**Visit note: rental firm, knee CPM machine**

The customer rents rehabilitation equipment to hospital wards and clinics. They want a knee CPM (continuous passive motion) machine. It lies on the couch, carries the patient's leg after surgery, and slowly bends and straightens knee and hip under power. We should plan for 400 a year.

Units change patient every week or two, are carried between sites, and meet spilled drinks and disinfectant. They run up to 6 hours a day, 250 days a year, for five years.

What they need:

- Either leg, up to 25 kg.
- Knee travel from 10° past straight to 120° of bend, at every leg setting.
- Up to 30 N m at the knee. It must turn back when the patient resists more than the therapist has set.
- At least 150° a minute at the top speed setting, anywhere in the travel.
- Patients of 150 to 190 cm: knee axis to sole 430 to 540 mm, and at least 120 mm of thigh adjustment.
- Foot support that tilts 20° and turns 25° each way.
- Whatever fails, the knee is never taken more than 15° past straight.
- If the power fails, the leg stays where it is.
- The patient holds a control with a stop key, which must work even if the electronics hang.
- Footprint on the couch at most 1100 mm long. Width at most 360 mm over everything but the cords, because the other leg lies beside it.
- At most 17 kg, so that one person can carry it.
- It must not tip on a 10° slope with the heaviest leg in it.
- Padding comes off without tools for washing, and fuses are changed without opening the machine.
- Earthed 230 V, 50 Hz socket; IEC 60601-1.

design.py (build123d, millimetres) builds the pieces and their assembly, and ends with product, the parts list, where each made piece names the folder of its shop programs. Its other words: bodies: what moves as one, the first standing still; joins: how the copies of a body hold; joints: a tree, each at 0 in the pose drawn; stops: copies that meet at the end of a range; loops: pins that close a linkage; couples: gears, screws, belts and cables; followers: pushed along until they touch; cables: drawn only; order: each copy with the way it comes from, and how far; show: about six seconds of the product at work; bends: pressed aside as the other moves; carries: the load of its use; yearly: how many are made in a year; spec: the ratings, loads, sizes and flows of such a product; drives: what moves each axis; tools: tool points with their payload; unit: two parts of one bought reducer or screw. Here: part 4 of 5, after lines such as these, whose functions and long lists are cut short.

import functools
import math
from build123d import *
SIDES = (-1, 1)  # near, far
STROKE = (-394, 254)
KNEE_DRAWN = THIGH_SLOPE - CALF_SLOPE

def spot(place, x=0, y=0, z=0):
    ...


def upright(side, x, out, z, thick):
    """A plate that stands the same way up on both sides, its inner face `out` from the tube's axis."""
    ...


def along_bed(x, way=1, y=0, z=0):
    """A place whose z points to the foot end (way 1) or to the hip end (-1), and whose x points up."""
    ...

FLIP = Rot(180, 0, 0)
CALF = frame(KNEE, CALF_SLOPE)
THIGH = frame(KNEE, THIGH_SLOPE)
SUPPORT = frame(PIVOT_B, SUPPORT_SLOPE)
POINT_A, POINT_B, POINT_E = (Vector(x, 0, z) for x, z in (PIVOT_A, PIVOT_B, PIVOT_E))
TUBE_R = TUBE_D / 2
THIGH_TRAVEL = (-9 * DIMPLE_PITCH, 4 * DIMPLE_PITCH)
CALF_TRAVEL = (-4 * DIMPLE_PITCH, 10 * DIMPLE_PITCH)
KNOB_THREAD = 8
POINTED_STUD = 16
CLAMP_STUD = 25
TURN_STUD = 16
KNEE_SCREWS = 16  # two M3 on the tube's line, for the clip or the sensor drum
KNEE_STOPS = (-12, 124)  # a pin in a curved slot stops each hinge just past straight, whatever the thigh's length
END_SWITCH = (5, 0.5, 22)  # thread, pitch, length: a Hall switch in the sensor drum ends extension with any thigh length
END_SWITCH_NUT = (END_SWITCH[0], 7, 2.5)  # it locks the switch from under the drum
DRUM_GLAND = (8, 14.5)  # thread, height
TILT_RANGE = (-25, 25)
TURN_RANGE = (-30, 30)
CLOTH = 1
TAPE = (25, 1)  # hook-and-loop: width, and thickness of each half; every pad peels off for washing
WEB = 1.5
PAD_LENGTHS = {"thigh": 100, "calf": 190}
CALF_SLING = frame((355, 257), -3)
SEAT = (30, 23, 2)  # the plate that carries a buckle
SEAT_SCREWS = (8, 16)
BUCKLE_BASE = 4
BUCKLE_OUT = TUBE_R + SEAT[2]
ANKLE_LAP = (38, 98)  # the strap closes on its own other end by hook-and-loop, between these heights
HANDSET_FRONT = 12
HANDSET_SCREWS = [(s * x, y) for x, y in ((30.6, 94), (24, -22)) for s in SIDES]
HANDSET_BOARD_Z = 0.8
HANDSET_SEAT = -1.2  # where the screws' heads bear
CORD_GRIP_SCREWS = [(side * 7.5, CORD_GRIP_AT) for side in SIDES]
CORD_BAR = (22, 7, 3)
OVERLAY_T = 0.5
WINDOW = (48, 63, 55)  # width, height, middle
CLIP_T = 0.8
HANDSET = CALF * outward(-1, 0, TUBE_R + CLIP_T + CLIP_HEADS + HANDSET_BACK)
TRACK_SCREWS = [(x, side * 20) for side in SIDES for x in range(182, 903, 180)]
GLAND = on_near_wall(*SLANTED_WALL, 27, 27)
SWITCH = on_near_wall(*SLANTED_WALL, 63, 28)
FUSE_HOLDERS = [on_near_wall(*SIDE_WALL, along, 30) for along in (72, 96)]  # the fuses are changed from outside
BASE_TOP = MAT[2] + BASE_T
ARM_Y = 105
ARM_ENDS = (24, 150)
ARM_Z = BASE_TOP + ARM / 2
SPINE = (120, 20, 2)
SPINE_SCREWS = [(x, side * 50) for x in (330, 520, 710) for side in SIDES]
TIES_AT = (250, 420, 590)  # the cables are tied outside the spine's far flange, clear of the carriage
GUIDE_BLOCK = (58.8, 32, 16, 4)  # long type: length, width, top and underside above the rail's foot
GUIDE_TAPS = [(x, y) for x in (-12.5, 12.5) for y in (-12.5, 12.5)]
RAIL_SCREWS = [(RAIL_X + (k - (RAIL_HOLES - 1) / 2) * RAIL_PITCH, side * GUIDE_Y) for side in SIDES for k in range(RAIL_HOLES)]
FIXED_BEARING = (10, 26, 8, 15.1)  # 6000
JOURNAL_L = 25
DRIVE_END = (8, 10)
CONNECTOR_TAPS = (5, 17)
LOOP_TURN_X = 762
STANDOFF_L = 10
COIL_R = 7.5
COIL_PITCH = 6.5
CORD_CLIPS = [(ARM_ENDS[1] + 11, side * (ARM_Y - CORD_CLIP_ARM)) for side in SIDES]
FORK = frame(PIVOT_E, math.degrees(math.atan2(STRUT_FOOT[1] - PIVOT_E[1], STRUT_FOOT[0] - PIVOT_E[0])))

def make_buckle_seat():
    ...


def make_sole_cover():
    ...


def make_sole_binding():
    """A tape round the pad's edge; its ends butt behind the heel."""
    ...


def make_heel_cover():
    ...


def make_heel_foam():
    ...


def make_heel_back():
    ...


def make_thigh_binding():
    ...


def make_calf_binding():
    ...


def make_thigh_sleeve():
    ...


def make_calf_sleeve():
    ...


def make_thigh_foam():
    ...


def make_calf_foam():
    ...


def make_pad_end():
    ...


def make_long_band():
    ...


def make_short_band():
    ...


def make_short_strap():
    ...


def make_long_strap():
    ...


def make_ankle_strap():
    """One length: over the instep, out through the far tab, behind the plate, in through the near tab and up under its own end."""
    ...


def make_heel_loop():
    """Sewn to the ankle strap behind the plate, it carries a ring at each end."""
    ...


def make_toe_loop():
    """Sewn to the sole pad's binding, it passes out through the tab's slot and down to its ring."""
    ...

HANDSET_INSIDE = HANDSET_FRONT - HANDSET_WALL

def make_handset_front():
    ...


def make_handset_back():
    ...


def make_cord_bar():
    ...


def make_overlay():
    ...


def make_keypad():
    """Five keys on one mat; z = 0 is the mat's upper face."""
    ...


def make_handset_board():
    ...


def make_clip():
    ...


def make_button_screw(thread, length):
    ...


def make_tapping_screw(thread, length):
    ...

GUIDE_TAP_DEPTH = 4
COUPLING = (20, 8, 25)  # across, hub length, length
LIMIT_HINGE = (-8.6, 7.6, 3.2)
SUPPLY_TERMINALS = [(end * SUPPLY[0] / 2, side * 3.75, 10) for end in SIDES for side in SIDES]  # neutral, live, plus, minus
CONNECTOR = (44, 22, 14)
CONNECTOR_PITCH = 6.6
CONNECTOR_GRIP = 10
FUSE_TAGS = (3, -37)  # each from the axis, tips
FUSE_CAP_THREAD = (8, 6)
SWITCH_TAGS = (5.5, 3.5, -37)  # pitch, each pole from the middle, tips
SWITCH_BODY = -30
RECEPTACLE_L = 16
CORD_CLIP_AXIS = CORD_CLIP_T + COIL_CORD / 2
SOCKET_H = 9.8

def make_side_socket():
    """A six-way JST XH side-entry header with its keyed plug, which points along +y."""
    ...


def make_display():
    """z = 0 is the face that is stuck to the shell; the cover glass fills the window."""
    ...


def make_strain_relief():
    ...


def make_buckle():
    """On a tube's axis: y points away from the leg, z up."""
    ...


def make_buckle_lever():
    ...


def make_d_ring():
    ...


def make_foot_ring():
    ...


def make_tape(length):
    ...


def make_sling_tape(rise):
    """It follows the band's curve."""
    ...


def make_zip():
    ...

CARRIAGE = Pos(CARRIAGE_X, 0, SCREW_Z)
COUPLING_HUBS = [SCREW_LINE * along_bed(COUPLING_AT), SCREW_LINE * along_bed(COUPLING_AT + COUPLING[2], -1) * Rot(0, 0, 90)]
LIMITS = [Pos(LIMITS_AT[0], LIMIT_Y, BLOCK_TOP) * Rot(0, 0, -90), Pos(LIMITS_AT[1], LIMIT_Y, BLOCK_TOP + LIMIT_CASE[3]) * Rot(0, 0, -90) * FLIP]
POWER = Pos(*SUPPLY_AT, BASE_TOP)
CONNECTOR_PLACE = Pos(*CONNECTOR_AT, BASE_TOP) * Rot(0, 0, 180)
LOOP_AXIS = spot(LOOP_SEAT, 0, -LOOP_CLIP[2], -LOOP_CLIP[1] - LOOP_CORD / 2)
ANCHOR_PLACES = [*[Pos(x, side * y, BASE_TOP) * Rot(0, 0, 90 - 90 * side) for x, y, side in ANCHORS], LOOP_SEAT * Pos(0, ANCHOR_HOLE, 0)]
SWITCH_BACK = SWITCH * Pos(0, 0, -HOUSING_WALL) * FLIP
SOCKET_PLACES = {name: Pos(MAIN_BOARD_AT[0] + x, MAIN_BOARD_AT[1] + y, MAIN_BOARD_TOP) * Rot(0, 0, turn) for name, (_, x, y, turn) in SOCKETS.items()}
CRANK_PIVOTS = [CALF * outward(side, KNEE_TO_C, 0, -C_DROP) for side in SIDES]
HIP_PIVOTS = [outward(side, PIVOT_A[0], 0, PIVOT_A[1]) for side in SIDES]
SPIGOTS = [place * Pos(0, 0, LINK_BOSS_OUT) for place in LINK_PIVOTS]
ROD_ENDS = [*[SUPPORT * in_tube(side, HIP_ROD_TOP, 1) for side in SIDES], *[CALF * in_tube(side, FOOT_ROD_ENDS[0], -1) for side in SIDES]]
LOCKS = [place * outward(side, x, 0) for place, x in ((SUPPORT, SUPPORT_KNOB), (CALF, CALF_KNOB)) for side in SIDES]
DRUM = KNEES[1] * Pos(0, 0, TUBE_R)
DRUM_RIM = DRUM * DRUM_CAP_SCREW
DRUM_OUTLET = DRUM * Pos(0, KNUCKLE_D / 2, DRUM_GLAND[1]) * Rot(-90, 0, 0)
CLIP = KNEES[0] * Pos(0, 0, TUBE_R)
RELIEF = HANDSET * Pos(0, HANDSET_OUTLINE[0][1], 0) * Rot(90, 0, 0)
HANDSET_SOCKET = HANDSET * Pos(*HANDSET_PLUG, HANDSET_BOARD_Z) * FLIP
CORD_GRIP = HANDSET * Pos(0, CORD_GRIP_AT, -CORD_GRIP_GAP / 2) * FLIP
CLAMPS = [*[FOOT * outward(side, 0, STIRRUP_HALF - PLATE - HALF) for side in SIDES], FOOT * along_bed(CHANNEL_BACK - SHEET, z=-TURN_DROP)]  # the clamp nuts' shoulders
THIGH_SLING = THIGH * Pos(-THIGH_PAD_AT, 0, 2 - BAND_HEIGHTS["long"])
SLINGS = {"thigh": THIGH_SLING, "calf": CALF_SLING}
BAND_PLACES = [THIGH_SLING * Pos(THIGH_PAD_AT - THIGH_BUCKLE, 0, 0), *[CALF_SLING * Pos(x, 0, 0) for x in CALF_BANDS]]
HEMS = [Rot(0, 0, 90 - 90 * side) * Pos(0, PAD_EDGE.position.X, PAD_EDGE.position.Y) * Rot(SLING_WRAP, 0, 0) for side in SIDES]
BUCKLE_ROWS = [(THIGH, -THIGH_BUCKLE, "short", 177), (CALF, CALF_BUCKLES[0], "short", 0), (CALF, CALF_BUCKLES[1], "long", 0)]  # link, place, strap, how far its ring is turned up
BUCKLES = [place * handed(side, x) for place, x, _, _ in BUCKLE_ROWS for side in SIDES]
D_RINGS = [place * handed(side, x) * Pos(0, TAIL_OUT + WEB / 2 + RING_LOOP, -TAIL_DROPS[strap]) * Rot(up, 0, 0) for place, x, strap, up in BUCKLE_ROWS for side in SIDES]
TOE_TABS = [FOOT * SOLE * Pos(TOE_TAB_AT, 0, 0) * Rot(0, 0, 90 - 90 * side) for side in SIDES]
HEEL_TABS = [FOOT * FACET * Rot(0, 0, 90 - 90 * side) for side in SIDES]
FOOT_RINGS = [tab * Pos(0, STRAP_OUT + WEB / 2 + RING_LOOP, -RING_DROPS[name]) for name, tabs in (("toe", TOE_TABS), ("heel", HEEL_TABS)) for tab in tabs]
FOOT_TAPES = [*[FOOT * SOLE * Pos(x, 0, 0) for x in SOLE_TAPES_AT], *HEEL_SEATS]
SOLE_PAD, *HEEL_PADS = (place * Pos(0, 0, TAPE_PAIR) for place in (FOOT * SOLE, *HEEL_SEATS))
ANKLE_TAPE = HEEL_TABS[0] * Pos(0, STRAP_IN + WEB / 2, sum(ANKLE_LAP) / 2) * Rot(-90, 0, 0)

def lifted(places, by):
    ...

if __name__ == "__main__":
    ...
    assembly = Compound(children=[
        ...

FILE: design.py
        SOLE_PAD * make_sole_cover(),  # Sole cover-1
        SOLE_PAD * make_sole_binding(),  # Sole binding-1
        *[place * make_heel_back() for place in HEEL_PADS],  # Heel back
        *[place * make_heel_foam() for place in lifted(HEEL_PADS, CLOTH)],  # Heel foam
        *[place * make_heel_cover() for place in HEEL_PADS],  # Heel cover
        HEEL_TABS[1] * make_ankle_strap(),  # Ankle strap-1
        HEEL_TABS[1] * make_heel_loop(),  # Heel loop-1
        ANKLE_TAPE * make_tape(ANKLE_LAP[1] - ANKLE_LAP[0]),  # Ankle loop tape-1
        ANKLE_TAPE * Pos(0, 0, TAPE[1]) * make_tape(ANKLE_LAP[1] - ANKLE_LAP[0]),  # Ankle hook tape-1
        *[place * make_toe_loop() for place in TOE_TABS],  # Toe loop
        *[place * make_foot_ring() for place in FOOT_RINGS],  # Foot ring
        *[place * upright(side, x, TUBE_R, 0, SEAT[2]) * make_buckle_seat() for place, x, _, _ in BUCKLE_ROWS for side in SIDES],  # Buckle seat
        *[place * make_buckle() for place in BUCKLES],  # Buckle
        *[place * make_buckle_lever() for place in BUCKLES],  # Buckle lever
        *[place * Pos(side * SEAT_SCREWS[0], TUBE_R, SEAT_SCREWS[1]) * Rot(90, 0, 0) * make_button_screw(3, 6) for place in BUCKLES for side in SIDES],  # Buckle screw
        *[place * make_short_strap() for place in BUCKLES[:4]],  # Short strap
        *[place * make_long_strap() for place in BUCKLES[4:]],  # Long strap
        *[place * make_d_ring() for place in D_RINGS],  # D-ring
        *[place * make_long_band() for place in BAND_PLACES[:2]],  # Long band
        BAND_PLACES[2] * make_short_band(),  # Short band-1
        *[place * make_sling_tape(WEB) for place in BAND_PLACES],  # Sling hook tape
        *[place * make_sling_tape(WEB + TAPE[1]) for place in BAND_PLACES],  # Sling loop tape
        THIGH_SLING * make_thigh_sleeve(),  # Thigh sleeve-1
        THIGH_SLING * make_thigh_foam(),  # Thigh foam-1
        CALF_SLING * make_calf_sleeve(),  # Calf sleeve-1
        CALF_SLING * make_calf_foam(),  # Calf foam-1
        *[place * along_bed(way * (PAD_LENGTHS[name] / 2 - CLOTH), way) * Rot(0, 0, -90) * make_pad_end() for name, place in SLINGS.items() for way in SIDES],  # Pad end
        *[THIGH_SLING * hem * make_thigh_binding() for hem in HEMS],  # Thigh binding
        *[CALF_SLING * hem * make_calf_binding() for hem in HEMS],  # Calf binding
        CALF_SLING * make_zip(),  # Zip-1
        CLIP * make_clip(),  # Handset clip-1
        *[CLIP * Pos(side * KNEE_SCREWS, 0, CLIP_T) * make_button_screw(3, 6) for side in SIDES],  # Clip screw
        HANDSET * make_handset_front(),  # Handset front-1
        HANDSET * make_handset_back(),  # Handset back-1
        HANDSET * Pos(0, 0, HANDSET_BOARD_Z) * make_handset_board(),  # Handset board-1
        HANDSET * Pos(0, WINDOW[2], HANDSET_INSIDE) * make_display(),  # Display-1
        HANDSET * Pos(0, 0, HANDSET_INSIDE) * make_keypad(),  # Keypad-1
        HANDSET * Pos(0, 0, HANDSET_FRONT - OVERLAY_T) * make_overlay(),  # Overlay-1
        *[HANDSET * Pos(x, y, HANDSET_SEAT) * FLIP * make_tapping_screw(2.2, 9.5) for x, y in HANDSET_SCREWS],  # Handset screw
        HANDSET_SOCKET * make_side_socket(),  # Side socket-1
        RELIEF * make_strain_relief(),  # Strain relief-1
        CORD_GRIP * make_cord_bar(),  # Cord bar-1
        *[CORD_GRIP * Pos(x, 0, CORD_BAR[2]) * make_tapping_screw(2.2, 9.5) for x, _ in CORD_GRIP_SCREWS],  # Cord bar screw
    ])


# The product

STEEL, STRONG_STEEL, STAINLESS = "mild steel S235", "structural steel S355", "stainless steel 304"
FRAME_STEEL = "alloy steel 25CrMo4, normalised"  # 650 MPa or more, about 550 beside its welds
ALUMINIUM, SHEET_ALUMINIUM, EXTRUSION, ACETAL = "aluminium 6061-T6", "aluminium 5052-H32", "aluminium 6063-T6", "acetal (POM)"
WHITE, BLACK, WEBBING, BLUE = "white paint", "black plastic", "black fabric", "#1f3c9c fabric"


def thread(d, pitch, start, end, male=False):
    return {"male": male, "d": d, "pitch": pitch, "from": list(start), "to": list(end)}


def bought(name, material, finish, grams, *threads, **words):
    return {"bought": name, "material": material, "finish": finish, "grams": grams, **({"threads": list(threads)} if threads else {}), **words}


MADE = {  # material, finish
    "Base plate": (SHEET_ALUMINIUM, "aluminium"), "Mat": ("rubber", "black rubber"), "Arm pad": ("rubber", "light grey rubber"), "Spine": (EXTRUSION, "aluminium"),
    "Cross tube": (STEEL, WHITE), "Hip arm": (STEEL, WHITE), "Arm cap": (STEEL, WHITE), "Hip lug": (STRONG_STEEL, WHITE), "Hip pin": (STAINLESS, WHITE),
    "Hip block": (ALUMINIUM, "aluminium"), "Foot block": (ALUMINIUM, "aluminium"), "Carriage": (ALUMINIUM, "aluminium"),
    "Bearing cover": (STEEL, "zinc steel"), "Fork sleeve": (STAINLESS, "stainless steel"),
    "Blade foot": (STEEL, "dark grey paint"), "Blade": (STEEL, "dark grey paint"),
    "Motor bracket": (STEEL, "zinc steel"), "Motor cushion": ("rubber", "black rubber"), "Main board": ("FR4", "green"),
    "Housing": ("ABS V0", "white plastic"), "Anchor": ("ABS", "white plastic"),
    "Track strip": (EXTRUSION, "grey anodised aluminium"), "Track lip": ("rubber EPDM", "dark grey rubber"),
    "Strut": (FRAME_STEEL, WHITE), "Fork lug": (STEEL, WHITE), "Calf tube": (FRAME_STEEL, WHITE), "Calf boss": (STEEL, WHITE),
    "Thigh tube": (STEEL, WHITE), "Thigh bow": (STEEL, WHITE), "Buckle seat": (STEEL, WHITE), "Knob boss": (STEEL, WHITE),
    "Calf knuckle": (ALUMINIUM, "aluminium"), "Thigh knuckle": (ALUMINIUM, "aluminium"), "Sensor drum": (ALUMINIUM, "aluminium"),
    "Knee pin": (STAINLESS, "stainless steel"), "Knee cap": (ACETAL, BLACK),
    "Support tube": (FRAME_STEEL, WHITE), "Crank": (STEEL, WHITE), "Link boss": (STAINLESS, WHITE), "Curved link": (STAINLESS, "brushed stainless steel"),
    "Near hip rod": (FRAME_STEEL, "chrome"), "Far hip rod": (FRAME_STEEL, "chrome"), "Rod eye": (STEEL, "chrome"),
    "Foot rod": (STEEL, "chrome"), "Pear plate": (STEEL, "chrome"),
    "Liner": (ACETAL, "white plastic"), "Piston": (ACETAL, "white plastic"),
    "Stirrup": (SHEET_ALUMINIUM, WHITE), "Foot channel": (SHEET_ALUMINIUM, WHITE), "Footplate": (SHEET_ALUMINIUM, WHITE), "Clamp nut": (STAINLESS, "stainless steel"),
    "Friction washer": ("rubber NBR", "black rubber"), "Clamp spacer": (ALUMINIUM, "black anodised aluminium"),
    "Sole back": ("fabric", BLUE), "Sole foam": ("foam", "white foam"), "Sole cover": ("fabric", BLUE),
    "Heel back": ("fabric", BLUE), "Heel foam": ("foam", "white foam"), "Heel cover": ("fabric", BLUE),
    "Thigh sleeve": ("fabric", BLUE), "Thigh foam": ("foam", "white foam"), "Calf sleeve": ("fabric", BLUE), "Calf foam": ("foam", "white foam"), "Pad end": ("fabric", BLUE),
    "Ankle strap": ("fabric", WEBBING), "Toe loop": ("fabric", WEBBING), "Short strap": ("fabric", WEBBING), "Long strap": ("fabric", WEBBING),
    "Long band": ("fabric", WEBBING), "Short band": ("fabric", WEBBING),
    "Handset clip": ("stainless spring steel 301", "stainless steel"), "Handset front": ("ABS", "white plastic"), "Handset back": ("ABS", "white plastic"),
    "Handset board": ("FR4", "green"), "Keypad": ("silicone", "#2456b8 plastic"), "Overlay": ("PET", "#b4c4ea plastic"),
    "Mains guard": (SHEET_ALUMINIUM, "aluminium"), "Crank pin": (STAINLESS, "stainless steel"), "Drum cap": (ACETAL, BLACK), "Turn spacer": (ALUMINIUM, "black anodised aluminium"),
    "Heel loop": ("fabric", WEBBING), "Sole binding": ("fabric", BLUE), "Thigh binding": ("fabric", BLUE), "Calf binding": ("fabric", BLUE), "Cord bar": (ACETAL, "white plastic"),
}
STANDARD = {  # every screw that goes into metal without a lock nut is set with medium threadlocker
    "Spine screw": "ISO10642 M4x8", "Spine nut": "CLINCH M4", "Cross tube bolt": "ISO10642 M4x30", "Cross tube screw": "ISO7380 M5x12", "Cross tube nut": "ISO10511 M4",
    "Block screw": "ISO10642 M4x16", "Rail screw": "ISO4762 M3x10", "Rail nut": "CLINCH M3", "Carriage screw": "ISO4762 M3x10", "Ball nut screw": "ISO7380 M4x16",
    "Fixed bearing inner": "BEARING 6000", "Fixed bearing outer": "BEARING 6000", "Floating bearing inner": "BEARING 608", "Floating bearing outer": "BEARING 608",
    "Cover screw": "ISO4762 M4x10", "Cord clip screw": "ISO10642 M3x10", "Cord clip nut": "ISO10511 M3", "Blade screw": "ISO4762 M5x12", "Limit screw": "ISO4762 M2x12",
    "Coupling screw": "ISO4026 M4x6", "Motor screw": "ISO7380 M5x45", "Motor nut": "CLINCH M5", "Bracket bolt": "ISO10642 M4x16", "Bracket nut": "ISO10511 M4",
    "Supply screw": "ISO10642 M3x12", "Supply nut": "ISO10511 M3", "Connector screw": "ISO10642 M3x6", "Guard screw": "ISO10642 M3x10", "Guard nut": "ISO10511 M3",
    "Earth stud": "ISO10642 M4x16", "Earth nut": "ISO4032 M4", "Earth lock nut": "ISO10511 M4",
    "Standoff screw": "ISO10642 M3x8", "Board screw": "ISO7380 M3x6", "Anchor screw": "ISO10642 M4x16", "Track screw": "TAPPING 2.9x8",
    "Fork screw": "ISO7380 M4x25", "Fork washer": "ISO7089 M4", "Fork nut": "ISO10511 M4", "Drum screw": "ISO4762 M3x16", "Pivot screw": "ISO7380 M5x10", "Hip screw": "ISO7380 M6x12",
    "Knee cap screw": "ISO10642 M3x10", "Drum cap screw": "ISO4762 M2x8", "Piston screw": "ISO4762 M5x16", "Buckle screw": "ISO7380 M3x6", "Clip screw": "ISO7380 M3x6", "Handset screw": "TAPPING 2.2x9.5",
    "Cord bar screw": "TAPPING 2.2x9.5", "Loop clip screw": "ISO7380 M4x12", "Loop clip washer": "ISO7089 M4",
}
BALL_SCREW = "ball screw and nut 12 x 10, thread 728 long, 6.3 kN"
GEAR_MOTOR_NAME = "worm gear motor 24 V 150 rpm, 1 N m, 2 A, 30 to 1, self-locking, suppressed (a choke and 2.2 nF at each brush), with Hall tachometer, shaft 8 mm, four through holes"
JAW_COUPLING = "jaw coupling 20 x 25, bores 8 and 8, 3 N m"
MICROSWITCH = "lever microswitch 20 x 10 x 6.4, lever 26 mm, changeover, 30 V DC 3 A"
HALL_SWITCH = "Hall proximity switch M5 x 0.5 x 22 with lock nut, unipolar, normally closed NPN, 5 V 5 mA, three leads"
PUSH_BUTTON = "stainless mains push button switch M22, two-pole, latching, 250 V 5 A"
CABLE_GLAND = "white nylon cable gland M12 x 1.5 with locknut, grips 3.5 to 7 mm"
PROFILE_RAIL = "profile rail and carriage miniature 15, long, 722 long, 6.37 kN"
FUSE_HOLDER = "shock-safe panel fuse holder for 5 x 20 fuses, M12, screw cap, 250 V 10 A"
FOOT_TAPE = "hook-and-loop tape 25 x 90, self-adhesive hook, sew-on loop"
ANKLE_FASTENER = "hook-and-loop tape 25 x 60, sew-on"
SLING_TAPE = "hook-and-loop tape 25 x 240, sew-on"
CAM_BUCKLE = "cam buckle clip for 30 mm webbing, screw-on"
BUSH = ("filled pa6 with solid lubricant", "dark grey plastic")
RING = ("spring steel", "blackened spring steel")
BOUGHT = {
    "Grommet": bought("rubber grommet, blind, for a 12 mm hole, 12 x 8, 1.5 mm panel", "rubber", "black rubber", 0.96, flexible=True),
    "Guide rail": bought(PROFILE_RAIL, "bearing steel", "ground steel", 765),
    "Guide block": bought(PROFILE_RAIL, "bearing steel", "ground steel", 92, *[thread(3, 0.5, (x, y, GUIDE_BLOCK[2]), (x, y, GUIDE_BLOCK[2] - GUIDE_TAP_DEPTH)) for x, y in GUIDE_TAPS]),
    "Ball screw": bought(BALL_SCREW, "bearing steel", "bright steel", 590, thread(10, 1, (0, 0, -JOURNAL_L), (0, 0, 0.5 - 2 * FIXED_BEARING[2]), True)),
    "Ball nut": bought(BALL_SCREW, "bearing steel", "grey steel", 155),
    "Bearing nut": bought("self-locking bearing nut M10 x 1 for ball screw ends, 16 across flats, 8 high", "steel", "blackened steel", 9, thread(10, 1, (0, 0, 0), (0, 0, 8))),
    "Cross tube spacer": bought("aluminium round spacer M4 x 20, plain, outside 8", "aluminium", "aluminium", 1.93),
    "Tube plug": bought("ribbed tube end plug for tube dia. 22 x 1-2", "polyethylene", "white plastic", 1.8, flexible=True),
    "Cable tie": bought("cable tie 2.5 x 100, nylon, 80 N", "pa66", "white plastic", 0.25, flexible=True),
    "Cord stop": bought("cable tie 2.5 x 100, nylon, 80 N", "pa66", "white plastic", 0.15, flexible=True),
    "Cord clip": bought("nylon P-clip for a 4.5 mm cord, M3", "pa66", "white plastic", 0.3),
    "Loop clip": bought("nylon P-clip for a 7 mm cord, M4", "pa66", "white plastic", 0.7),
    "Screw circlip": bought("shaft circlip DIN 471 8 x 0.8, groove 7.6 x 0.9", *RING, 0.24, flexible=True),
    "Knee circlip": bought("shaft circlip DIN 471 10 x 1, groove 9.6 x 1.1", *RING, 0.43, flexible=True),
    "Blade bush": bought("flanged plain bush 6 x 8 x 4, flange 12, plastic", *BUSH, 0.22),
    "Pivot bush": bought("flanged plain bush 8 x 10 x 5.5, flange 15, plastic", *BUSH, 0.37),
    "Knee bush": bought("flanged plain bush 10 x 12 x 7, flange 18, plastic", *BUSH, 0.56),
    "Boss bush": bought("flanged plain bush 8 x 10 x 7.5, flange 15, plastic", *BUSH, 0.45),
    "Eye bush": bought("flanged plain bush 12 x 14 x 9, flange 20, plastic", *BUSH, 0.77),
    "Limit switch": bought(MICROSWITCH, "pbt", BLACK, 1.6),
    "Limit lever": bought(MICROSWITCH, "stainless steel 301", "stainless steel", 0.15),
    "Coupling hub": bought(JAW_COUPLING, "aluminium", "aluminium", 7, thread(4, 0.7, (DRIVE_END[0] / 2, 0, COUPLING[1] / 2), (COUPLING[0] / 2, 0, COUPLING[1] / 2))),
    "Coupling spider": bought(JAW_COUPLING, "TPU", "red plastic", 1),
    "Gearbox": bought(GEAR_MOTOR_NAME, "aluminium", "zinc alloy", 260),
    "Motor": bought(GEAR_MOTOR_NAME, "steel", "black paint", 380),
    "Gearbox shaft": bought(GEAR_MOTOR_NAME, "steel", "steel", 22),
    "Power supply": bought("encapsulated medical power supply 24 V 65 W, 2.7 A, IEC 60601-1, 2 x MOPP, 4 kV, class II, touch current under 100 uA, shrouded terminals, 109 x 52 x 33.5", "pbt", BLACK, 280),
    "Mains connector": bought("three-pole touch-proof mains socket with keyed latching plug and cord grip, earth leading, 250 V 16 A", "pa66", "white plastic", 12, *[thread(3, 0.5, (x, 0, 0), (x, 0, 4)) for x in CONNECTOR_TAPS]),
    "Fuse holder": bought(FUSE_HOLDER, "pbt", BLACK, 5, thread(12, 1, (0, 0, 0), (0, 0, -12), True), thread(FUSE_CAP_THREAD[0], 0.75, (0, 0, 2.5), (0, 0, 2.5 - FUSE_CAP_THREAD[1]))),
    "Fuse holder nut": bought(FUSE_HOLDER, "pa66", BLACK, 0.5, thread(12, 1, (0, 0, 0), (0, 0, 4))),
    "Fuse cap": bought(FUSE_HOLDER, "pbt", BLACK, 1, thread(FUSE_CAP_THREAD[0], 0.75, (0, 0, 2.5), (0, 0, 3 - FUSE_CAP_THREAD[1]), True)),
    "Fuse": bought("fuse 5 x 20, T 2 A H, 250 V, high breaking capacity, IEC 60127-2 sheet 5", "ceramic steatite", "nickel", 1),
    "Earth tag": bought("insulated ring terminal M4 for 0.75 mm2", "copper, tinned", "tin", 0.64),
    "Standoff": bought("brass standoff M3 x 10, tapped through", "brass", "brass", 1.7, thread(3, 0.5, (0, 0, 0), (0, 0, STANDOFF_L))),
    **{f"{word}-way socket": bought(f"JST XH {ways}-way board header with keyed plug, 3 A", "pa6", "white plastic", 0.25 * ways) for word, ways in (("Two", 2), ("Four", 4), ("Five", 5), ("Six", 6))},
    "Side socket": bought("JST XH 6-way side-entry board header with keyed plug, 3 A", "pa6", "white plastic", 1.7),
    "Supply socket": bought("JST VH 2-way board header with keyed latching plug, 10 A", "pa66", "white plastic", 1.1),
    "Gauge socket": bought("JST PH 4-way board header with keyed plug, 2 A", "pa6", "white plastic", 0.5),
    "Thrust gauge": bought("full-bridge foil strain gauge sensor for a double-bending beam, 1 kohm, 5 V 5 mA, 9 x 16, sealed, with four-core lead", "polyimide", "#b8742a plastic", 0.3),
    "Mains switch": bought(PUSH_BUTTON, STAINLESS, "stainless steel", 28.8, thread(22, 1, (0, 0, 0), (0, 0, -16), True)),
    "Mains button": bought(PUSH_BUTTON, STAINLESS, "dark grey steel", 4.8),
    "Switch nut": bought(PUSH_BUTTON, "nickel brass", "nickel", 5, thread(22, 1, (0, 0, 0), (0, 0, 3))),
    "Switch washer": bought("internal-tooth lock washer for an M22 switch thread, 22.3 x 28 x 0.5", "phosphor bronze", "tin", 0.8),
    "Switch receptacle": bought("fully insulated push-on receptacle 2.8 x 0.5 for 0.75 mm2", "pa66", "red plastic", 0.45),
    "Switch earth tag": bought("earthing tag for an M22 thread, 4.8 mm tab", "brass", "tin", 0.9),
    "Drum gland": bought("brass cable gland M8 x 1.25, grips 3 to 5 mm", "brass", "nickel", 7, thread(DRUM_GLAND[0], 1.25, (0, 0, 0), (0, 0, -5), True)),
    "Gland": bought(CABLE_GLAND, "pa6", "white plastic", 3.9, thread(12, 1.5, (0, 0, 0), (0, 0, -7), True)),
    "Gland nut": bought(CABLE_GLAND, "pa6", "white plastic", 1, thread(12, 1.5, (0, 0, 0), (0, 0, 5))),
    "Mains plug": bought("moulded earthed mains plug CEE 7/7, 250 V 10 A, on a white cord 3 x 0.75 mm2", "pvc", "white plastic", 140),
    **{name: bought("slotted spring pin ISO 8752 4 x 22, heavy duty, 11.24 kN", "spring steel", "oiled spring steel", 1.3) for name in ("Knuckle pin", "Rod stop")},
    "Stop pin": bought("heavy slotted spring pin 5 x 8, ISO 8752", "spring steel", "oiled spring steel", 0.75),
    "Knee stop": bought("hardened dowel pin 5 m6 x 16, steel, ISO 8734", "hardened steel, 60 HRC", "ground steel", 2.47),
    "Knee sensor": bought("contactless Hall angle sensor 22 mm with flange, 5 V 12 mA, 0.5 to 4.5 V, end points taught after fitting, 1 mm of offset allowed", "aluminium", "black anodised aluminium", 12),
    "Knee end switch": bought(HALL_SWITCH, STAINLESS, "stainless steel", 2, thread(*END_SWITCH[:2], (0, 0, 0), (0, 0, END_SWITCH[2]), True)),
    "End switch nut": bought(HALL_SWITCH, "nickel brass", "nickel", 0.5, thread(*END_SWITCH[:2], (0, 0, 0), (0, 0, END_SWITCH_NUT[2]))),
    "Sensor magnet": bought("disc magnet 6 x 3, magnetised across its diameter", "neodymium", "nickel", 0.64),
    "Pivot washer": bought("large or penny washer ISO7093 M5, 15 x 1, zinc steel", "mild steel", "zinc steel", 1.2),
    "Hip washer": bought("extra large washer ISO7094 M6, 22 x 2, zinc steel", "mild steel", "zinc steel", 5.4),
    "Length knob": bought("four-lobed knob 55, M8 x 16 stud with cone point", "pa6", BLACK, 36, thread(KNOB_THREAD, 1.25, (0, 0, 0), (0, 0, 0.3 * KNOB_THREAD - POINTED_STUD), True)),
    "Clamp knob": bought("four-lobed knob 55, M8 x 25 stud", "pa6", BLACK, 39, thread(KNOB_THREAD, 1.25, (0, 0, 0), (0, 0, -CLAMP_STUD), True)),
    "Turn knob": bought("low four-lobed knob 55, M8 x 16 stud", "pa6", BLACK, 30, thread(KNOB_THREAD, 1.25, (0, 0, 0), (0, 0, -TURN_STUD), True)),
    **{f"{where} {half} tape": bought(name, "fabric", WEBBING, grams) for where, name, grams in (("Foot", FOOT_TAPE, 0.8), ("Ankle", ANKLE_FASTENER, 0.5), ("Sling", SLING_TAPE, 2)) for half in ("hook", "loop")},
    "Buckle": bought(CAM_BUCKLE, "zinc", "black paint", 24, *[thread(3, 0.5, (side * SEAT_SCREWS[0], BUCKLE_OUT, SEAT_SCREWS[1]), (side * SEAT_SCREWS[0], BUCKLE_OUT + BUCKLE_BASE, SEAT_SCREWS[1])) for side in SIDES]),
    "Buckle lever": bought(CAM_BUCKLE, "acetal", BLACK, 4),
    "D-ring": bought("D-ring for 30 mm webbing", "acetal", BLACK, 1.7),
    "Foot ring": bought("welded rectangular ring for 30 mm webbing, wire 3.6", "steel", "nickel", 9.7),
    "Zip": bought("nylon zip no. 3, closed end, 250 mm", "fabric", "#1a2f8c fabric", 3),
    "Display": bought("TFT display module 3.2 inch, 240 x 320, SPI, with cover glass, 3.3 V 0.3 W", "glass", "#0c1418 plastic", 28),
    "Strain relief": bought("tapered bend relief for a 4.5 mm cord, oval hole 12 x 9", "TPE", "light grey plastic", 3),
}
PIECES = {
    **{name: {"folder": name.lower().replace(" ", "_"), "material": material, "finish": finish} for name, (material, finish) in MADE.items()},
    **{name: {"bought": size} for name, size in STANDARD.items()},
    **BOUGHT,
}
PIECES["Handset clip"]["flexible"] = True
for name in ("Pivot screw", "Hip screw", "Clip screw"):
    PIECES[name]["finish"] = "zinc steel"


def of(name, *numbers):
    return [f"{name}-{n}" for n in numbers]


def each(name, count):
    return of(name, *range(1, count + 1))


def join(how, one, others):
    return [[one, other, how] for other in others]


def pairs(how, ones, others):
    return [[one, other, how] for one, other in zip(ones, others)]


def xyz(vector):
    return [round(v, 4) for v in Vector(vector)]


def at(place, x=0, y=0, z=0):
    return xyz(spot(place, x, y, z))


def way(place, x=0, y=0, z=1):
    return xyz(spot(place, x, y, z) - place.position)


ACROSS, UP, DOWN, FOOTWARD, HIPWARD = [0, 1, 0], [0, 0, 1], [0, 0, -1], [1, 0, 0], [-1, 0, 0]
SIDE_NAMES = ((1, "near", -1), (2, "far", 1))  # copy number, name, side
HIP_RODS = ["Near hip rod-1", "Far hip rod-1"]
RODS = [*HIP_RODS, *each("Foot rod", 2)]
GUIDE_TUBES = [*each("Support tube", 2), *each("Calf tube", 2)]
STRAPS = [*each("Short strap", 4), *each("Long strap", 2)]
ANKLE_SEWN = ["Heel loop-1", "Ankle loop tape-1", "Ankle hook tape-1"]
BANDS = [*each("Long band", 2), "Short band-1"]
SOCKET_COPIES = ["Supply socket-1", *each("Two-way socket", 2), "Four-way socket-1", "Five-way socket-1", "Six-way socket-1", "Gauge socket-1"]
HANDSET_COPIES = ["Handset front-1", "Handset back-1", "Handset board-1", "Display-1", "Keypad-1", "Overlay-1", *each("Handset screw", 4), "Strain relief-1", "Side socket-1", "Cord bar-1", *each("Cord bar screw", 2)]


def strap_set(*numbers):
    return [copy for n in numbers for copy in (f"Buckle seat-{n}", f"Buckle-{n}", f"Buckle lever-{n}", *of("Buckle screw", 2 * n - 1, 2 * n), STRAPS[n - 1], f"D-ring-{n}")]


def sling_tapes(*numbers):
    return [*of("Sling hook tape", *numbers), *of("Sling loop tape", *numbers)]


def pivot_set(*numbers):
    return [*of("Pivot washer", *numbers), *of("Pivot screw", *numbers)]


BODIES = {
    "base": [],
    "carriage": ["Carriage-1", "Ball nut-1", *each("Ball nut screw", 4), *each("Guide block", 2), *each("Carriage screw", 8), "Blade foot-1", "Blade-1", *each("Blade screw", 4), *each("Blade bush", 2)],
    "screw": ["Ball screw-1", *each("Fixed bearing inner", 2), "Floating bearing inner-1", "Screw circlip-1", "Bearing nut-1", *each("Coupling hub", 2), "Coupling spider-1", *each("Coupling screw", 2), "Gearbox shaft-1"],
    "calf": [
        "Strut-1", *each("Fork lug", 2), "Fork sleeve-1", "Fork screw-1", *each("Fork washer", 2), "Fork nut-1", *each("Calf tube", 2), *each("Calf boss", 2), *each("Boss bush", 4), *of("Knob boss", 3, 4), *of("Liner", 3, 4),
        *each("Calf knuckle", 2), *each("Knuckle pin", 2), *each("Knee bush", 2), "Sensor drum-1", *each("Drum screw", 2), "Drum gland-1", "Knee sensor-1", "Knee end switch-1", "End switch nut-1", "Drum cap-1", "Drum cap screw-1", *each("Knee stop", 2),
        *strap_set(3, 4, 5, 6), *BANDS[1:], "Calf sleeve-1", "Calf foam-1", *of("Pad end", 3, 4), *each("Calf binding", 2), *sling_tapes(2, 3), "Zip-1", "Handset clip-1", *each("Clip screw", 2), *HANDSET_COPIES],
    "thigh": [
        *each("Thigh tube", 2), "Thigh bow-1", *each("Thigh knuckle", 2), *of("Knuckle pin", 3, 4), *each("Knee pin", 2), *each("Knee circlip", 2), *each("Knee cap", 2), *each("Knee cap screw", 4), *each("Sensor magnet", 2),
        *of("Link boss", 2, 4), *pivot_set(2, 4), *of("Tube plug", 3, 4), *strap_set(1, 2), BANDS[0], "Thigh sleeve-1", "Thigh foam-1", *each("Pad end", 2), *each("Thigh binding", 2), *sling_tapes(1)],
    "stirrup": ["Stirrup-1", *each("Clamp nut", 2), *each("Friction washer", 3), *each("Stop pin", 3), *each("Clamp spacer", 2)],
    "footplate": [
        "Footplate-1", "Foot channel-1", "Clamp nut-3", "Turn spacer-1", "Sole back-1", "Sole foam-1", "Sole cover-1", "Sole binding-1", *each("Heel back", 2), *each("Heel foam", 2), *each("Heel cover", 2),
        *each("Foot hook tape", 4), *each("Foot loop tape", 4), "Ankle strap-1", *ANKLE_SEWN, *each("Toe loop", 2), *each("Foot ring", 4)],
    "turn knob": ["Turn knob-1"], "hip limit lever": ["Limit lever-1"], "foot limit lever": ["Limit lever-2"], "mains button": ["Mains button-1"],
}
JOINS = [  # the welds are TIG, made in jigs before coating or plating; 309L filler joins the stainless pins and bosses to their frames
    *join("glue", "Base plate-1", each("Mat", 2)), *pairs("glue", each("Hip arm", 2), each("Arm pad", 2)), *join("tie", "Spine-1", each("Cable tie", len(TIES_AT))),

    *join("press", "Spine-1", [*each("Spine nut", len(SPINE_SCREWS)), *each("Rail nut", len(RAIL_SCREWS))]), *join("press", "Motor bracket-1", each("Motor nut", 4)),
    *join("weld", "Cross tube-1", each("Hip arm", 2)), *pairs("weld", each("Hip arm", 2), each("Arm cap", 2)),
    *pairs("weld", each("Arm cap", 2), each("Hip lug", 2)), *pairs("weld", each("Hip lug", 2), each("Hip pin", 2)), *pairs("snap", each("Grommet", 2), each("Hip arm", 2)),
    ["Foot block-1", "Thrust gauge-1", "glue"], ["Blade foot-1", "Blade-1", "weld"], *pairs("press", each("Blade bush", 2), ["Blade-1"] * 2),
    *join("press", "Mains switch-1", each("Switch receptacle", 4)), *join("solder", "Main board-1", SOCKET_COPIES), ["Handset board-1", "Side socket-1", "solder"],
    *join("glue", "Housing-1", each("Anchor", len(ANCHOR_PLACES))), *pairs("glue", each("Track lip", 2), each("Track strip", 2)),
    *join("weld", "Strut-1", [*each("Fork lug", 2), *each("Calf tube", 2)]), ["Fork sleeve-1", "Fork lug-1", "press"], *pairs("weld", each("Calf tube", 2), each("Calf boss", 2)),
    *join("weld", "Thigh bow-1", each("Thigh tube", 2)), *pairs("weld", of("Support tube", 1, 1, 2, 2), each("Crank", 4)),
    *pairs("weld", each("Link boss", 4), ["Support tube-1", "Thigh tube-1", "Support tube-2", "Thigh tube-2"]), *pairs("weld", each("Knob boss", 4), GUIDE_TUBES),
    *pairs("weld", each("Buckle seat", 6), [*each("Thigh tube", 2), *each("Calf tube", 2) * 2]),
    *pairs("press", each("Knuckle pin", 4), [*each("Calf knuckle", 2), *each("Thigh knuckle", 2)]),
    *pairs("press", each("Knee bush", 2), each("Calf knuckle", 2)), *pairs("press", each("Knee pin", 2), each("Thigh knuckle", 2)),
    *pairs("press", each("Knee stop", 2), each("Calf knuckle", 2)), *pairs("glue", each("Sensor magnet", 2), ["Knee pin-2", "Thigh knuckle-2"]), *pairs("snap", each("Knee circlip", 2), each("Knee pin", 2)),
    *pairs("press", each("Pivot bush", 4), of("Curved link", 1, 1, 2, 2)), *pairs("press", each("Boss bush", 4), of("Calf boss", 1, 1, 2, 2)), *pairs("press", each("Eye bush", 4), of("Rod eye", 1, 1, 2, 2)),
    *pairs("weld", HIP_RODS, each("Rod eye", 2)), *pairs("weld", each("Foot rod", 2), each("Pear plate", 2)),
    *pairs("snap", each("Liner", 4), GUIDE_TUBES), *pairs("press", each("Rod stop", 2), each("Support tube", 2)), *pairs("press", each("Tube plug", 4), [*each("Support tube", 2), *each("Thigh tube", 2)]),
    *pairs("press", each("Clamp nut", 3), ["Stirrup-1", "Stirrup-1", "Foot channel-1"]), *pairs("press", each("Stop pin", 3), ["Stirrup-1"] * 3), *join("glue", "Stirrup-1", each("Friction washer", 3)), ["Foot channel-1", "Footplate-1", "weld"],
    *join("glue", "Footplate-1", each("Foot hook tape", 4)), *pairs("sew", each("Foot loop tape", 4), [*of("Sole back", 1, 1), *each("Heel back", 2)]),
    *join("sew", "Sole cover-1", ["Sole back-1", "Sole binding-1"]), *pairs("sew", each("Heel back", 2), each("Heel cover", 2)),
    ["Sole back-1", "Sole foam-1", "glue"], *pairs("glue", each("Heel back", 2), each("Heel foam", 2)),
    *join("sew", "Sole binding-1", each("Toe loop", 2)), ["Footplate-1", "Ankle strap-1", "tie"], *join("sew", "Ankle strap-1", ANKLE_SEWN),
    *pairs("clamp", each("Buckle", 6), STRAPS), *pairs("sew", STRAPS, [band for band in BANDS for _ in SIDES]),
    *pairs("tie", [*each("Toe loop", 2), *of("Heel loop", 1, 1)], each("Foot ring", 4)), *pairs("sew", STRAPS, each("D-ring", 6)),  # each strap passes round its ring and is sewn back on itself
    *pairs("sew", BANDS, each("Sling hook tape", 3)), *join("sew", "Thigh sleeve-1", ["Sling loop tape-1", *each("Pad end", 2), *each("Thigh binding", 2)]),
    *join("sew", "Calf sleeve-1", [*of("Sling loop tape", 2, 3), *of("Pad end", 3, 4), *each("Calf binding", 2), "Zip-1"]),
    ["Handset clip-1", "Handset back-1", "clamp"], *join("glue", "Handset front-1", ["Display-1", "Overlay-1"]),
]
KNOB_TURNS = 1080
FREE_KNOB = {"type": "screw", "pitch": 1.25, "range": [0, 4680], "comes_out": True}
THIGH_LOCKED = {f"{name} thigh length": 0 for _, name, _ in SIDE_NAMES}
THIGH_LONGEST = {f"{name} thigh length": THIGH_TRAVEL[1] for _, name, _ in SIDE_NAMES}
KNEE_RANGE = [round(KNEE_DRAWN - flexion, 1) for flexion in (120, KNEE_STOPS[0])]
JOINTS = [
    {"name": "carriage", "type": "slide", "on": "base", "moves": "carriage", "at": at(CARRIAGE), "axis": FOOTWARD, "range": list(STROKE), "after": THIGH_LONGEST},
    {"name": "screw", "type": "hinge", "on": "base", "moves": "screw", "at": at(CARRIAGE), "axis": FOOTWARD},
    {"name": "strut pivot", "type": "hinge", "on": "carriage", "moves": "calf", "at": xyz(POINT_E), "axis": ACROSS},
    {"name": "knee", "type": "hinge", "on": "calf", "moves": "thigh", "at": at(CALF), "axis": ACROSS, "range": KNEE_RANGE},
    {"name": "mains button", "type": "slide", "on": "base", "moves": "mains button", "at": at(SWITCH), "axis": way(SWITCH, z=-1), "range": [0, 3], "holds_by": ["Mains switch-1", "Mains button-1"]},
    *[{"name": name, "type": "hinge", "on": "base", "moves": name, "at": at(place, *LIMIT_HINGE), "axis": way(place, z=-1), "range": [0, 10.5]} for name, place in zip(("hip limit lever", "foot limit lever"), LIMITS)],
]
LOOPS, STOPS = [], [{"joint": "knee", "at": KNEE_RANGE[1], "between": ["Knee stop-1", "Thigh knuckle-1"]}]
for n, name, side in SIDE_NAMES:
    BODIES |= {
        f"{name} rod": [HIP_RODS[n - 1], f"Rod eye-{n}", *of("Eye bush", 2 * n - 1, 2 * n), f"Piston-{n}", f"Piston screw-{n}"],
        f"{name} support": [f"Support tube-{n}", *of("Crank", 2 * n - 1, 2 * n), f"Crank pin-{n}", f"Link boss-{2 * n - 1}", *pivot_set(2 * n - 1, 2 * n + 3, 2 * n + 4), f"Knob boss-{n}", f"Liner-{n}", f"Tube plug-{n}", f"Rod stop-{n}"],
        f"{name} link": [f"Curved link-{n}", *of("Pivot bush", 2 * n - 1, 2 * n)],
        f"{name} foot rod": [f"Foot rod-{n}", f"Pear plate-{n}", f"Piston-{n + 2}", f"Piston screw-{n + 2}"],
        f"{name} thigh knob": [f"Length knob-{n}"], f"{name} calf knob": [f"Length knob-{n + 2}"], f"{name} tilt knob": [f"Clamp knob-{n}"]}
    JOINTS += [
        {"name": f"{name} hip pivot", "type": "hinge", "on": "base", "moves": f"{name} rod", "at": at(HIP_PIVOTS[n - 1]), "axis": ACROSS},
        {"name": f"{name} thigh length", "type": "slide", "on": f"{name} rod", "moves": f"{name} support", "at": at(LOCKS[n - 1]), "axis": way(SUPPORT, 1, 0, 0), "range": list(THIGH_TRAVEL),
         "after": {f"{other} thigh knob": KNOB_TURNS for _, other, _ in SIDE_NAMES}, "holds_by": [f"Length knob-{n}", HIP_RODS[n - 1]]},
        {"name": f"{name} link pivot", "type": "hinge", "on": f"{name} support", "moves": f"{name} link", "at": at(SPIGOTS[2 * n - 2]), "axis": ACROSS},
        {"name": f"{name} calf length", "type": "slide", "on": "calf", "moves": f"{name} foot rod", "at": at(LOCKS[n + 1]), "axis": way(CALF, 1, 0, 0), "range": list(CALF_TRAVEL),
         "after": {f"{other} calf knob": KNOB_TURNS for _, other, _ in SIDE_NAMES}, "holds_by": [f"Length knob-{n + 2}", f"Foot rod-{n}"]},
        {"name": f"{name} thigh knob", "on": f"{name} support", "moves": f"{name} thigh knob", "at": at(LOCKS[n - 1]), "axis": [0, side, 0], **FREE_KNOB},
        {"name": f"{name} calf knob", "on": "calf", "moves": f"{name} calf knob", "at": at(LOCKS[n + 1]), "axis": [0, side, 0], **FREE_KNOB}]
    LOOPS += [
        {"between": [f"{name} support", "calf"], "at": at(CRANK_PIVOTS[n - 1]), "axis": ACROSS},
        {"between": [f"{name} link", "thigh"], "at": at(SPIGOTS[2 * n - 1]), "axis": ACROSS}]
    STOPS += [
        {"joint": f"{name} thigh length", "at": THIGH_TRAVEL[0], "between": [f"Piston-{n}", f"Rod stop-{n}"]},
        {"joint": f"{name} thigh length", "at": THIGH_TRAVEL[1], "between": [f"Piston-{n}", f"Liner-{n}"]},
        {"joint": f"{name} calf length", "at": CALF_TRAVEL[0], "between": [f"Pear plate-{n}", f"Liner-{n + 2}"]},
        {"joint": f"{name} calf length", "at": CALF_TRAVEL[1], "between": [f"Piston-{n + 2}", f"Liner-{n + 2}"]}]
JOINTS += [  # the foot's knobs are eased half a turn before it is set, and drawn tight again
    {"name": "foot tilt", "type": "hinge", "on": "near foot rod", "moves": "stirrup", "at": at(CLAMPS[0]), "axis": ACROSS, "range": list(TILT_RANGE), "holds_by": ["Friction washer-1", "Pear plate-1"]},
    {"name": "foot turn", "type": "hinge", "on": "stirrup", "moves": "footplate", "at": at(CLAMPS[2]), "axis": way(CLAMPS[2]), "range": list(TURN_RANGE), "holds_by": ["Friction washer-3", "Foot channel-1"]},
    *[{"name": name, "on": body, "moves": name, "at": at(place), "axis": way(place), **FREE_KNOB} for name, body, place in zip(("near tilt knob", "far tilt knob", "turn knob"), ("stirrup", "stirrup", "footplate"), CLAMPS)]]
LOOPS += [{"between": ["far foot rod", "stirrup"], "at": at(CLAMPS[1]), "axis": ACROSS}]
STOPS += [
    *[{"joint": "foot tilt", "at": end, "between": ["Stop pin-1", "Pear plate-1"]} for end in TILT_RANGE],
    *[{"joint": "foot turn", "at": end, "between": ["Stop pin-3", "Foot channel-1"]} for end in TURN_RANGE]]


def put(copies, source=None, travel=40):
    copies = [copies] if isinstance(copies, str) else list(copies)
    return {"put": copies, **({"from": source, "travel": travel} if source else {})}


def both_sides(name, numbers=(1, 2), travel=40, inward=False):
    """The near copies come from the near side and the far ones from the far side, or each from between the frames."""
    half = len(numbers) // 2
    return [put(of(name, *some), [0, -side if inward else side, 0], travel) for some, side in zip((numbers[:half], numbers[half:]), SIDES)]


def group(name, *steps):
    return {"group": name, "steps": list(steps)}


def threaded(copy):
    return {"put": [copy], "in_place": "threaded"}


def tied(copy):
    return {"put": [copy], "in_place": "tied"}


def rod_steps(n, *first):
    """Liner and piston go on a rod before it enters its tube."""
    return [put(RODS[n - 1]), *first, put(f"Liner-{n}", way(ROD_ENDS[n - 1]), 200), put(f"Piston-{n}", way(ROD_ENDS[n - 1])), put(f"Piston screw-{n}", way(ROD_ENDS[n - 1]))]


def cushion_steps(name, n, place, *tapes):
    return [put(f"{name} back-{n}"), put(of("Foot loop tape", *tapes), way(place, z=-1)), put(f"{name} foam-{n}", way(place)), put(f"{name} cover-{n}", way(place))]


def harness_steps(n):
    """A band is sewn up on the bench with its straps, buckles and rings, and hung on the frame by the buckles' screws."""
    ends, place = (2 * n - 1, 2 * n), BUCKLE_ROWS[n - 1][0]
    return [group(f"harness {n}", put(BANDS[n - 1]), put(f"Sling hook tape-{n}", way(BAND_PLACES[n - 1]), 120), *[put([f"Buckle-{k}", f"Buckle lever-{k}"], way(place)) for k in ends],
                  *both_sides("D-ring", ends), *[threaded(STRAPS[k - 1]) for k in ends]),
            put(f"@harness {n}", way(place), 180), *both_sides("Buckle screw", tuple(range(4 * n - 3, 4 * n + 1)), inward=True)]


def sling_steps(name, tapes, ends, *more):
    """A pad is sewn up on the bench, and pressed onto its bands."""
    place = SLINGS[name.lower()]
    return [group(f"{name} sling", put(f"{name} sleeve-1"), put(f"{name} foam-1", way(place, 1, 0, 0), 200), *[put(f"Pad end-{n}", way(place, side, 0, 0)) for n, side in zip(ends, SIDES)],
                  *[put(f"{name} binding-{n}", way(place * hem, 0, 1, 0)) for n, hem in enumerate(HEMS, 1)], put([*of("Sling loop tape", *tapes), *more], way(place, z=-1), 120)),
            put(f"@{name} sling", way(place), 150)]


ORDER = [
    group("hip frame", put("Cross tube-1"), *both_sides("Hip arm"), put(each("Arm cap", 2), HIPWARD), put(each("Hip lug", 2), HIPWARD), *both_sides("Hip pin", inward=True),
          *both_sides("Grommet"), put(each("Arm pad", 2), DOWN)),
    group("blade", put("Blade foot-1"), put("Blade-1", UP)),
    group("spine", put("Spine-1"), put(each("Spine nut", len(SPINE_SCREWS)), UP), put(each("Rail nut", len(RAIL_SCREWS)), DOWN)),
    group("load cell", put("Foot block-1"), put("Thrust gauge-1", FOOTWARD)),
    group("drive", put("Carriage-1"), put(["Ball screw-1", "Ball nut-1"], FOOTWARD, 500), put(each("Ball nut screw", 4), FOOTWARD), put("@load cell", FOOTWARD, 70),
          *[put([f"Fixed bearing inner-{n}", f"Fixed bearing outer-{n}"], FOOTWARD, 70) for n in (1, 2)],
          put("Bearing nut-1", FOOTWARD), put("Bearing cover-1", FOOTWARD, 50), put(each("Cover screw", 2), FOOTWARD),
          put("Hip block-1", HIPWARD), put(["Floating bearing inner-1", "Floating bearing outer-1"], HIPWARD), put("Screw circlip-1", HIPWARD),
          put([*each("Limit switch", 2), *each("Limit lever", 2)], UP), put(each("Limit screw", 4), UP),
          put("Coupling hub-1", FOOTWARD), put("Coupling screw-1", UP), put("Coupling spider-1", FOOTWARD), put("Coupling hub-2", FOOTWARD)),
    group("motor bracket", put("Motor bracket-1"), put(each("Motor nut", 4), HIPWARD)),
    group("main board", put("Main board-1"), put(SOCKET_COPIES, UP)),
    *[group(f"track {n}", put(f"Track strip-{n}"), put(f"Track lip-{n}", DOWN)) for n in (1, 2)],
    group("cover", put("Housing-1"), put(each("Anchor", len(ANCHOR_PLACES)), DOWN, 20), put("@track 1", UP), put("@track 2", UP), put(each("Track screw", len(TRACK_SCREWS)), DOWN, 90),
          put(each("Fuse holder", 2), way(FUSE_HOLDERS[0]), 50), put(each("Fuse holder nut", 2), way(FUSE_HOLDERS[0], z=-1)),
          put(["Mains switch-1", "Mains button-1"], way(SWITCH), 50), *[put(copy, way(SWITCH_BACK)) for copy in ("Switch nut-1", "Switch washer-1", "Switch earth tag-1", "Switch nut-2")],
          put(each("Switch receptacle", 4), way(SWITCH_BACK), 15),
          put("Gland-1", way(GLAND)), put("Gland nut-1", way(GLAND, z=-1), 20), tied("Cord stop-1"), *[put(copy, DOWN, 70) for copy in ("Loop clip-1", "Loop clip washer-1", "Loop clip screw-1")]),
    put("Base plate-1"), put("@spine", UP), put(each("Spine screw", len(SPINE_SCREWS)), DOWN), put(each("Guide rail", 2), UP), put(each("Rail screw", len(RAIL_SCREWS)), UP), put(each("Guide block", 2), FOOTWARD, 360),
    put("@drive", UP, 60), put(each("Carriage screw", 8), UP), put(each("Block screw", 6), DOWN), put("@blade", UP), put(each("Blade screw", 4), UP),
    put("@hip frame", HIPWARD, 60), put(each("Cross tube screw", 2), HIPWARD), put(each("Cross tube spacer", 2), UP), put(each("Cross tube bolt", 2), DOWN), put(each("Cross tube nut", 2), UP),
    put("Motor cushion-1", FOOTWARD), put("@motor bracket", FOOTWARD, 60), put(each("Bracket bolt", 2), DOWN), put(each("Bracket nut", 2), UP, 60),
    put(["Gearbox-1", "Motor-1", "Gearbox shaft-1"], FOOTWARD, 60), put("Coupling screw-2", way(COUPLING_HUBS[1], 1, 0, 0), 15), put(each("Motor screw", 4), FOOTWARD, 60),
    put("Power supply-1", UP), put(each("Supply screw", 4), DOWN), put(each("Supply nut", 4), UP), put("Mains connector-1", UP), put(each("Connector screw", 2), DOWN),
    put("Mains guard-1", UP, 70), put(each("Guard screw", 2), DOWN), put(each("Guard nut", 2), UP, 70),
    put("Earth stud-1", DOWN), *[put(copy, UP) for copy in ("Earth nut-1", "Earth tag-1", "Earth lock nut-1")],
    put(each("Standoff", 4), UP), put(each("Standoff screw", 4), DOWN), put("@main board", UP), put(each("Board screw", 4), UP),
    put(each("Cord clip", 2), UP), put(each("Cord clip screw", 2), DOWN), put(each("Cord clip nut", 2), UP), *[tied(copy) for copy in each("Cable tie", len(TIES_AT))],
    put("@cover", UP, 120), put(each("Anchor screw", 6), DOWN), put(each("Mat", 2), DOWN), put("Mains plug-1", UP), *both_sides("Blade bush", travel=20),
    put(each("Fuse", 2), way(FUSE_HOLDERS[0])), put(each("Fuse cap", 2), way(FUSE_HOLDERS[0])),
    group("thigh frame", put("Thigh bow-1"), put(each("Thigh tube", 2), way(THIGH)), *both_sides("Link boss", (2, 4)), *both_sides("Buckle seat"), put(of("Tube plug", 3, 4), way(THIGH, -1, 0, 0)),
          put(each("Thigh knuckle", 2), way(THIGH, 1, 0, 0)), put(of("Knuckle pin", 3, 4), way(THIGH)), put("Sensor magnet-2", ACROSS)),
    group("leg frame", put("Strut-1"), put(each("Fork lug", 2), way(FORK, -1, 0, 0)), put(each("Calf tube", 2), way(CALF)), put(each("Calf boss", 2), way(CALF, z=-1)), *both_sides("Knob boss", (3, 4)), *both_sides("Buckle seat", (3, 5, 4, 6)),
          *both_sides("Boss bush", (1, 3)), *both_sides("Boss bush", (2, 4), inward=True),
          put(each("Calf knuckle", 2), way(CALF, -1, 0, 0)), put(each("Knuckle pin", 2), way(CALF)), *both_sides("Knee bush", inward=True), put("@thigh frame", way(THIGH, -1, 0, 0), 80),
          *both_sides("Knee pin", inward=True), *both_sides("Knee circlip"), *both_sides("Knee stop", inward=True), *both_sides("Knee cap", inward=True), *both_sides("Knee cap screw", (1, 2, 3, 4), inward=True)),
]
for n, name, side in SIDE_NAMES:
    out, inside = [0, side, 0], [0, -side, 0]
    ORDER += [
        group(f"{name} rod", *rod_steps(n, put(f"Rod eye-{n}", way(SUPPORT, z=-1)), put(f"Eye bush-{2 * n - 1}", out), put(f"Eye bush-{2 * n}", inside))),
        group(f"{name} support", put(f"Support tube-{n}"), put([f"Crank-{2 * n - 1}", f"Link boss-{2 * n - 1}", f"Knob boss-{n}"], out), put(f"Crank-{2 * n}", inside), put(f"Rod stop-{n}", way(SUPPORT)),
              put(f"Tube plug-{n}", way(SUPPORT, 1, 0, 0)), put(f"@{name} rod", way(SUPPORT, -1, 0, 0), 130)),
        put(f"@{name} support", out), put(f"Hip washer-{n}", out), put(f"Hip screw-{n}", out),
        group(f"{name} link", put(f"Curved link-{n}"), put(of("Pivot bush", 2 * n - 1, 2 * n), inside)),
        group(f"{name} foot rod", *rod_steps(n + 2, put(f"Pear plate-{n}", inside)))]
ORDER += [
    put("@leg frame", UP), put("Fork sleeve-1", [0, -1, 0], 20), *both_sides("Fork washer"), put("Fork screw-1", [0, -1, 0]), put("Fork nut-1", ACROSS),
    *both_sides("Crank pin"), put("@near link", [0, -1, 0]), put("@far link", ACROSS),
    *[step for name in ("Pivot washer", "Pivot screw") for step in (*both_sides(name, (1, 2, 5, 3, 4, 7)), *both_sides(name, (6, 8), inward=True))],
    group("sole pad", *cushion_steps("Sole", 1, SOLE_PAD, 1, 2), put("Sole binding-1", way(SOLE_PAD))),
    group("heel pad", *cushion_steps("Heel", 1, HEEL_PADS[0], 3)),
    group("shelf pad", *cushion_steps("Heel", 2, HEEL_PADS[1], 4)),
    group("footplate", put("Foot channel-1"), put("Clamp nut-3", way(CLAMPS[2], z=-1)), put("Footplate-1", way(CLAMPS[2], z=-1)), *[put(f"Foot hook tape-{n}", way(place)) for n, place in enumerate(FOOT_TAPES, 1)],
          put("@shelf pad", way(HEEL_PADS[1])), put("@heel pad", way(HEEL_PADS[0])), put("@sole pad", way(SOLE_PAD)),
          # the toe loops come sewn to their pad, and their rings go through the tabs on edge; the ankle strap comes with loop and tapes, and its ends go through from behind
          *both_sides("Foot ring", (1, 3, 2, 4)), *[threaded(copy) for copy in (*each("Toe loop", 2), "Ankle strap-1", "Heel loop-1")], *[put(copy, way(ANKLE_TAPE, 1, 0, 0)) for copy in ANKLE_SEWN[1:]]),
    group("foot", put("Stirrup-1"), *both_sides("Clamp nut", inward=True), *[put(f"Stop pin-{n}", way(place)) for n, place in enumerate(CLAMPS, 1)], *both_sides("Friction washer"), put("Friction washer-3", way(CLAMPS[2], z=-1)),
          put("@footplate", way(CLAMPS[2], z=-1), 150), put("@near foot rod", way(CLAMPS[0])), put("@far foot rod", way(CLAMPS[1])),
          *both_sides("Clamp spacer"), *both_sides("Clamp knob"), put("Turn spacer-1", way(CLAMPS[2])), put("Turn knob-1", way(CLAMPS[2]))),
    put("@foot", way(CALF, 1, 0, 0), 200), *both_sides("Length knob", (1, 3, 2, 4)),
    group("sensor", put("Sensor drum-1"), put("Knee end switch-1", ACROSS), put("End switch nut-1", way(DRUM, z=-1)), put("Knee sensor-1", ACROSS), put("Drum gland-1", way(DRUM_OUTLET))),
    put("Sensor magnet-1", ACROSS), put("@sensor", ACROSS), put(each("Drum screw", 2), ACROSS), put("Drum cap-1", ACROSS), put("Drum cap screw-1", way(DRUM_RIM)),
    put("Handset clip-1", way(CLIP)), put(each("Clip screw", 2), way(CLIP)),
    group("handset board", put("Handset board-1"), put("Side socket-1", way(HANDSET_SOCKET))),
    group("handset", put("Handset front-1"), put("Overlay-1", way(HANDSET)),
          *[put(copies, way(HANDSET, z=-1)) for copies in ("Display-1", "Keypad-1", "@handset board", "Strain relief-1", "Cord bar-1", each("Cord bar screw", 2), "Handset back-1", each("Handset screw", 4))]),
    put("@handset", way(HANDSET, 0, 1, 0), 130),
    *harness_steps(1), *harness_steps(2), *harness_steps(3), *sling_steps("Thigh", (1,), (1, 2)), *sling_steps("Calf", (2, 3), (3, 4), "Zip-1"),
]


def lead(d, finish, *stations):
    """A cable through (point, direction) stations on the base, or (point, direction, body)."""
    return {"d": d, "finish": f"{finish} plastic", "through": [[body[0] if body else "base", xyz(point), xyz(Vector(heading).normalized())] for point, heading, *body in stations]}


def station(place, x, y, z, heading, *body):
    return at(place, x, y, z), way(place, *heading), *body


def coil(*line):
    """Stations of a cord that is wound round a smooth line through these points."""
    path, stations, side = Spline(*line), [], Vector(1, 0, 0)
    count = round(4 * path.length / COIL_PITCH)
    for k in range(count + 1):
        along = path % (k / count)
        side = (side - along * side.dot(along)).normalized()
        radial = side.rotate(Axis((0, 0, 0), along), 90 * k)
        stations.append((path @ (k / count) + radial * COIL_R, along.cross(radial) * 2 * math.pi * COIL_R + along * COIL_PITCH))
    return stations


def plugged(name, pin=0):
    """A lead comes down into its plug on the main board."""
    return station(SOCKET_PLACES[name], 2.5 * pin, 0, SOCKET_H, DOWN)


def terminal(k):
    return station(POWER, *SUPPLY_TERMINALS[k], FOOTWARD)


def fuse_tag(n, side, heading):
    return station(FUSE_HOLDERS[n], side * FUSE_TAGS[0], 0, FUSE_TAGS[1], heading)


def pole(k):
    """Live (-1), neutral (0) or earth (1) leaves the connector's socket."""
    return station(CONNECTOR_PLACE, CONNECTOR[0] / 2, -k * CONNECTOR_PITCH, CONNECTOR[2] / 2, FOOTWARD)


def into_sleeve(y, z):
    """The mouth of the loop's sleeve, just before its clip."""
    return LOOP_AXIS + Vector(-8, y, z), FOOTWARD


def service_loop():
    """One upright bend from clip to plug, which opens as the cover is raised for a hand to reach the latch."""
    _, y, top = LOOP_AXIS
    low = BASE_TOP + CONNECTOR[2] / 2
    bend = [((LOOP_TURN_X, y, top), FOOTWARD), ((LOOP_TURN_X + (top - low) / 2, y, (top + low) / 2), DOWN), ((LOOP_TURN_X, y, low), HIPWARD)]
    return [(LOOP_AXIS, FOOTWARD), *bend, station(CONNECTOR_PLACE, -CONNECTOR[0] / 2 - CONNECTOR_GRIP, 0, CONNECTOR[2] / 2, FOOTWARD)]


def switch_tag(k, side, heading):
    """Stations of a core through its receptacle, to a tag of the push button (heading UP) or from one (DOWN)."""
    ends = sorted((SWITCH_TAGS[2], SWITCH_BODY - RECEPTACLE_L), reverse=heading == DOWN)
    return [station(SWITCH, k * SWITCH_TAGS[0], side * SWITCH_TAGS[1], z, heading) for z in ends]


def along_spine(out, z):
    """Stations in the ties on the spine's far flange."""
    return [((x, SPINE[0] / 2 + out, z), FOOTWARD) for x in TIES_AT]


def out_of_arm(side):
    """A coiled cord leaves its hip arm through the clip that takes its pull."""
    return [((ARM_ENDS[1] - 22, side * ARM_Y, ARM_Z - 1), (1, 0, -0.1)), ((ARM_ENDS[1], side * ARM_Y, ARM_Z - 4.5), (1, 0, -0.25)), *[((CORD_CLIPS[0][0] + x, side * ARM_Y, BASE_TOP + CORD_CLIP_AXIS), FOOTWARD) for x in (-4, 4)]]


CORE = 2
CORD_END = -22  # where the mains cord's sheath ends, behind the gland's face
NEAR, FAR = [0, -1, 0], ACROSS
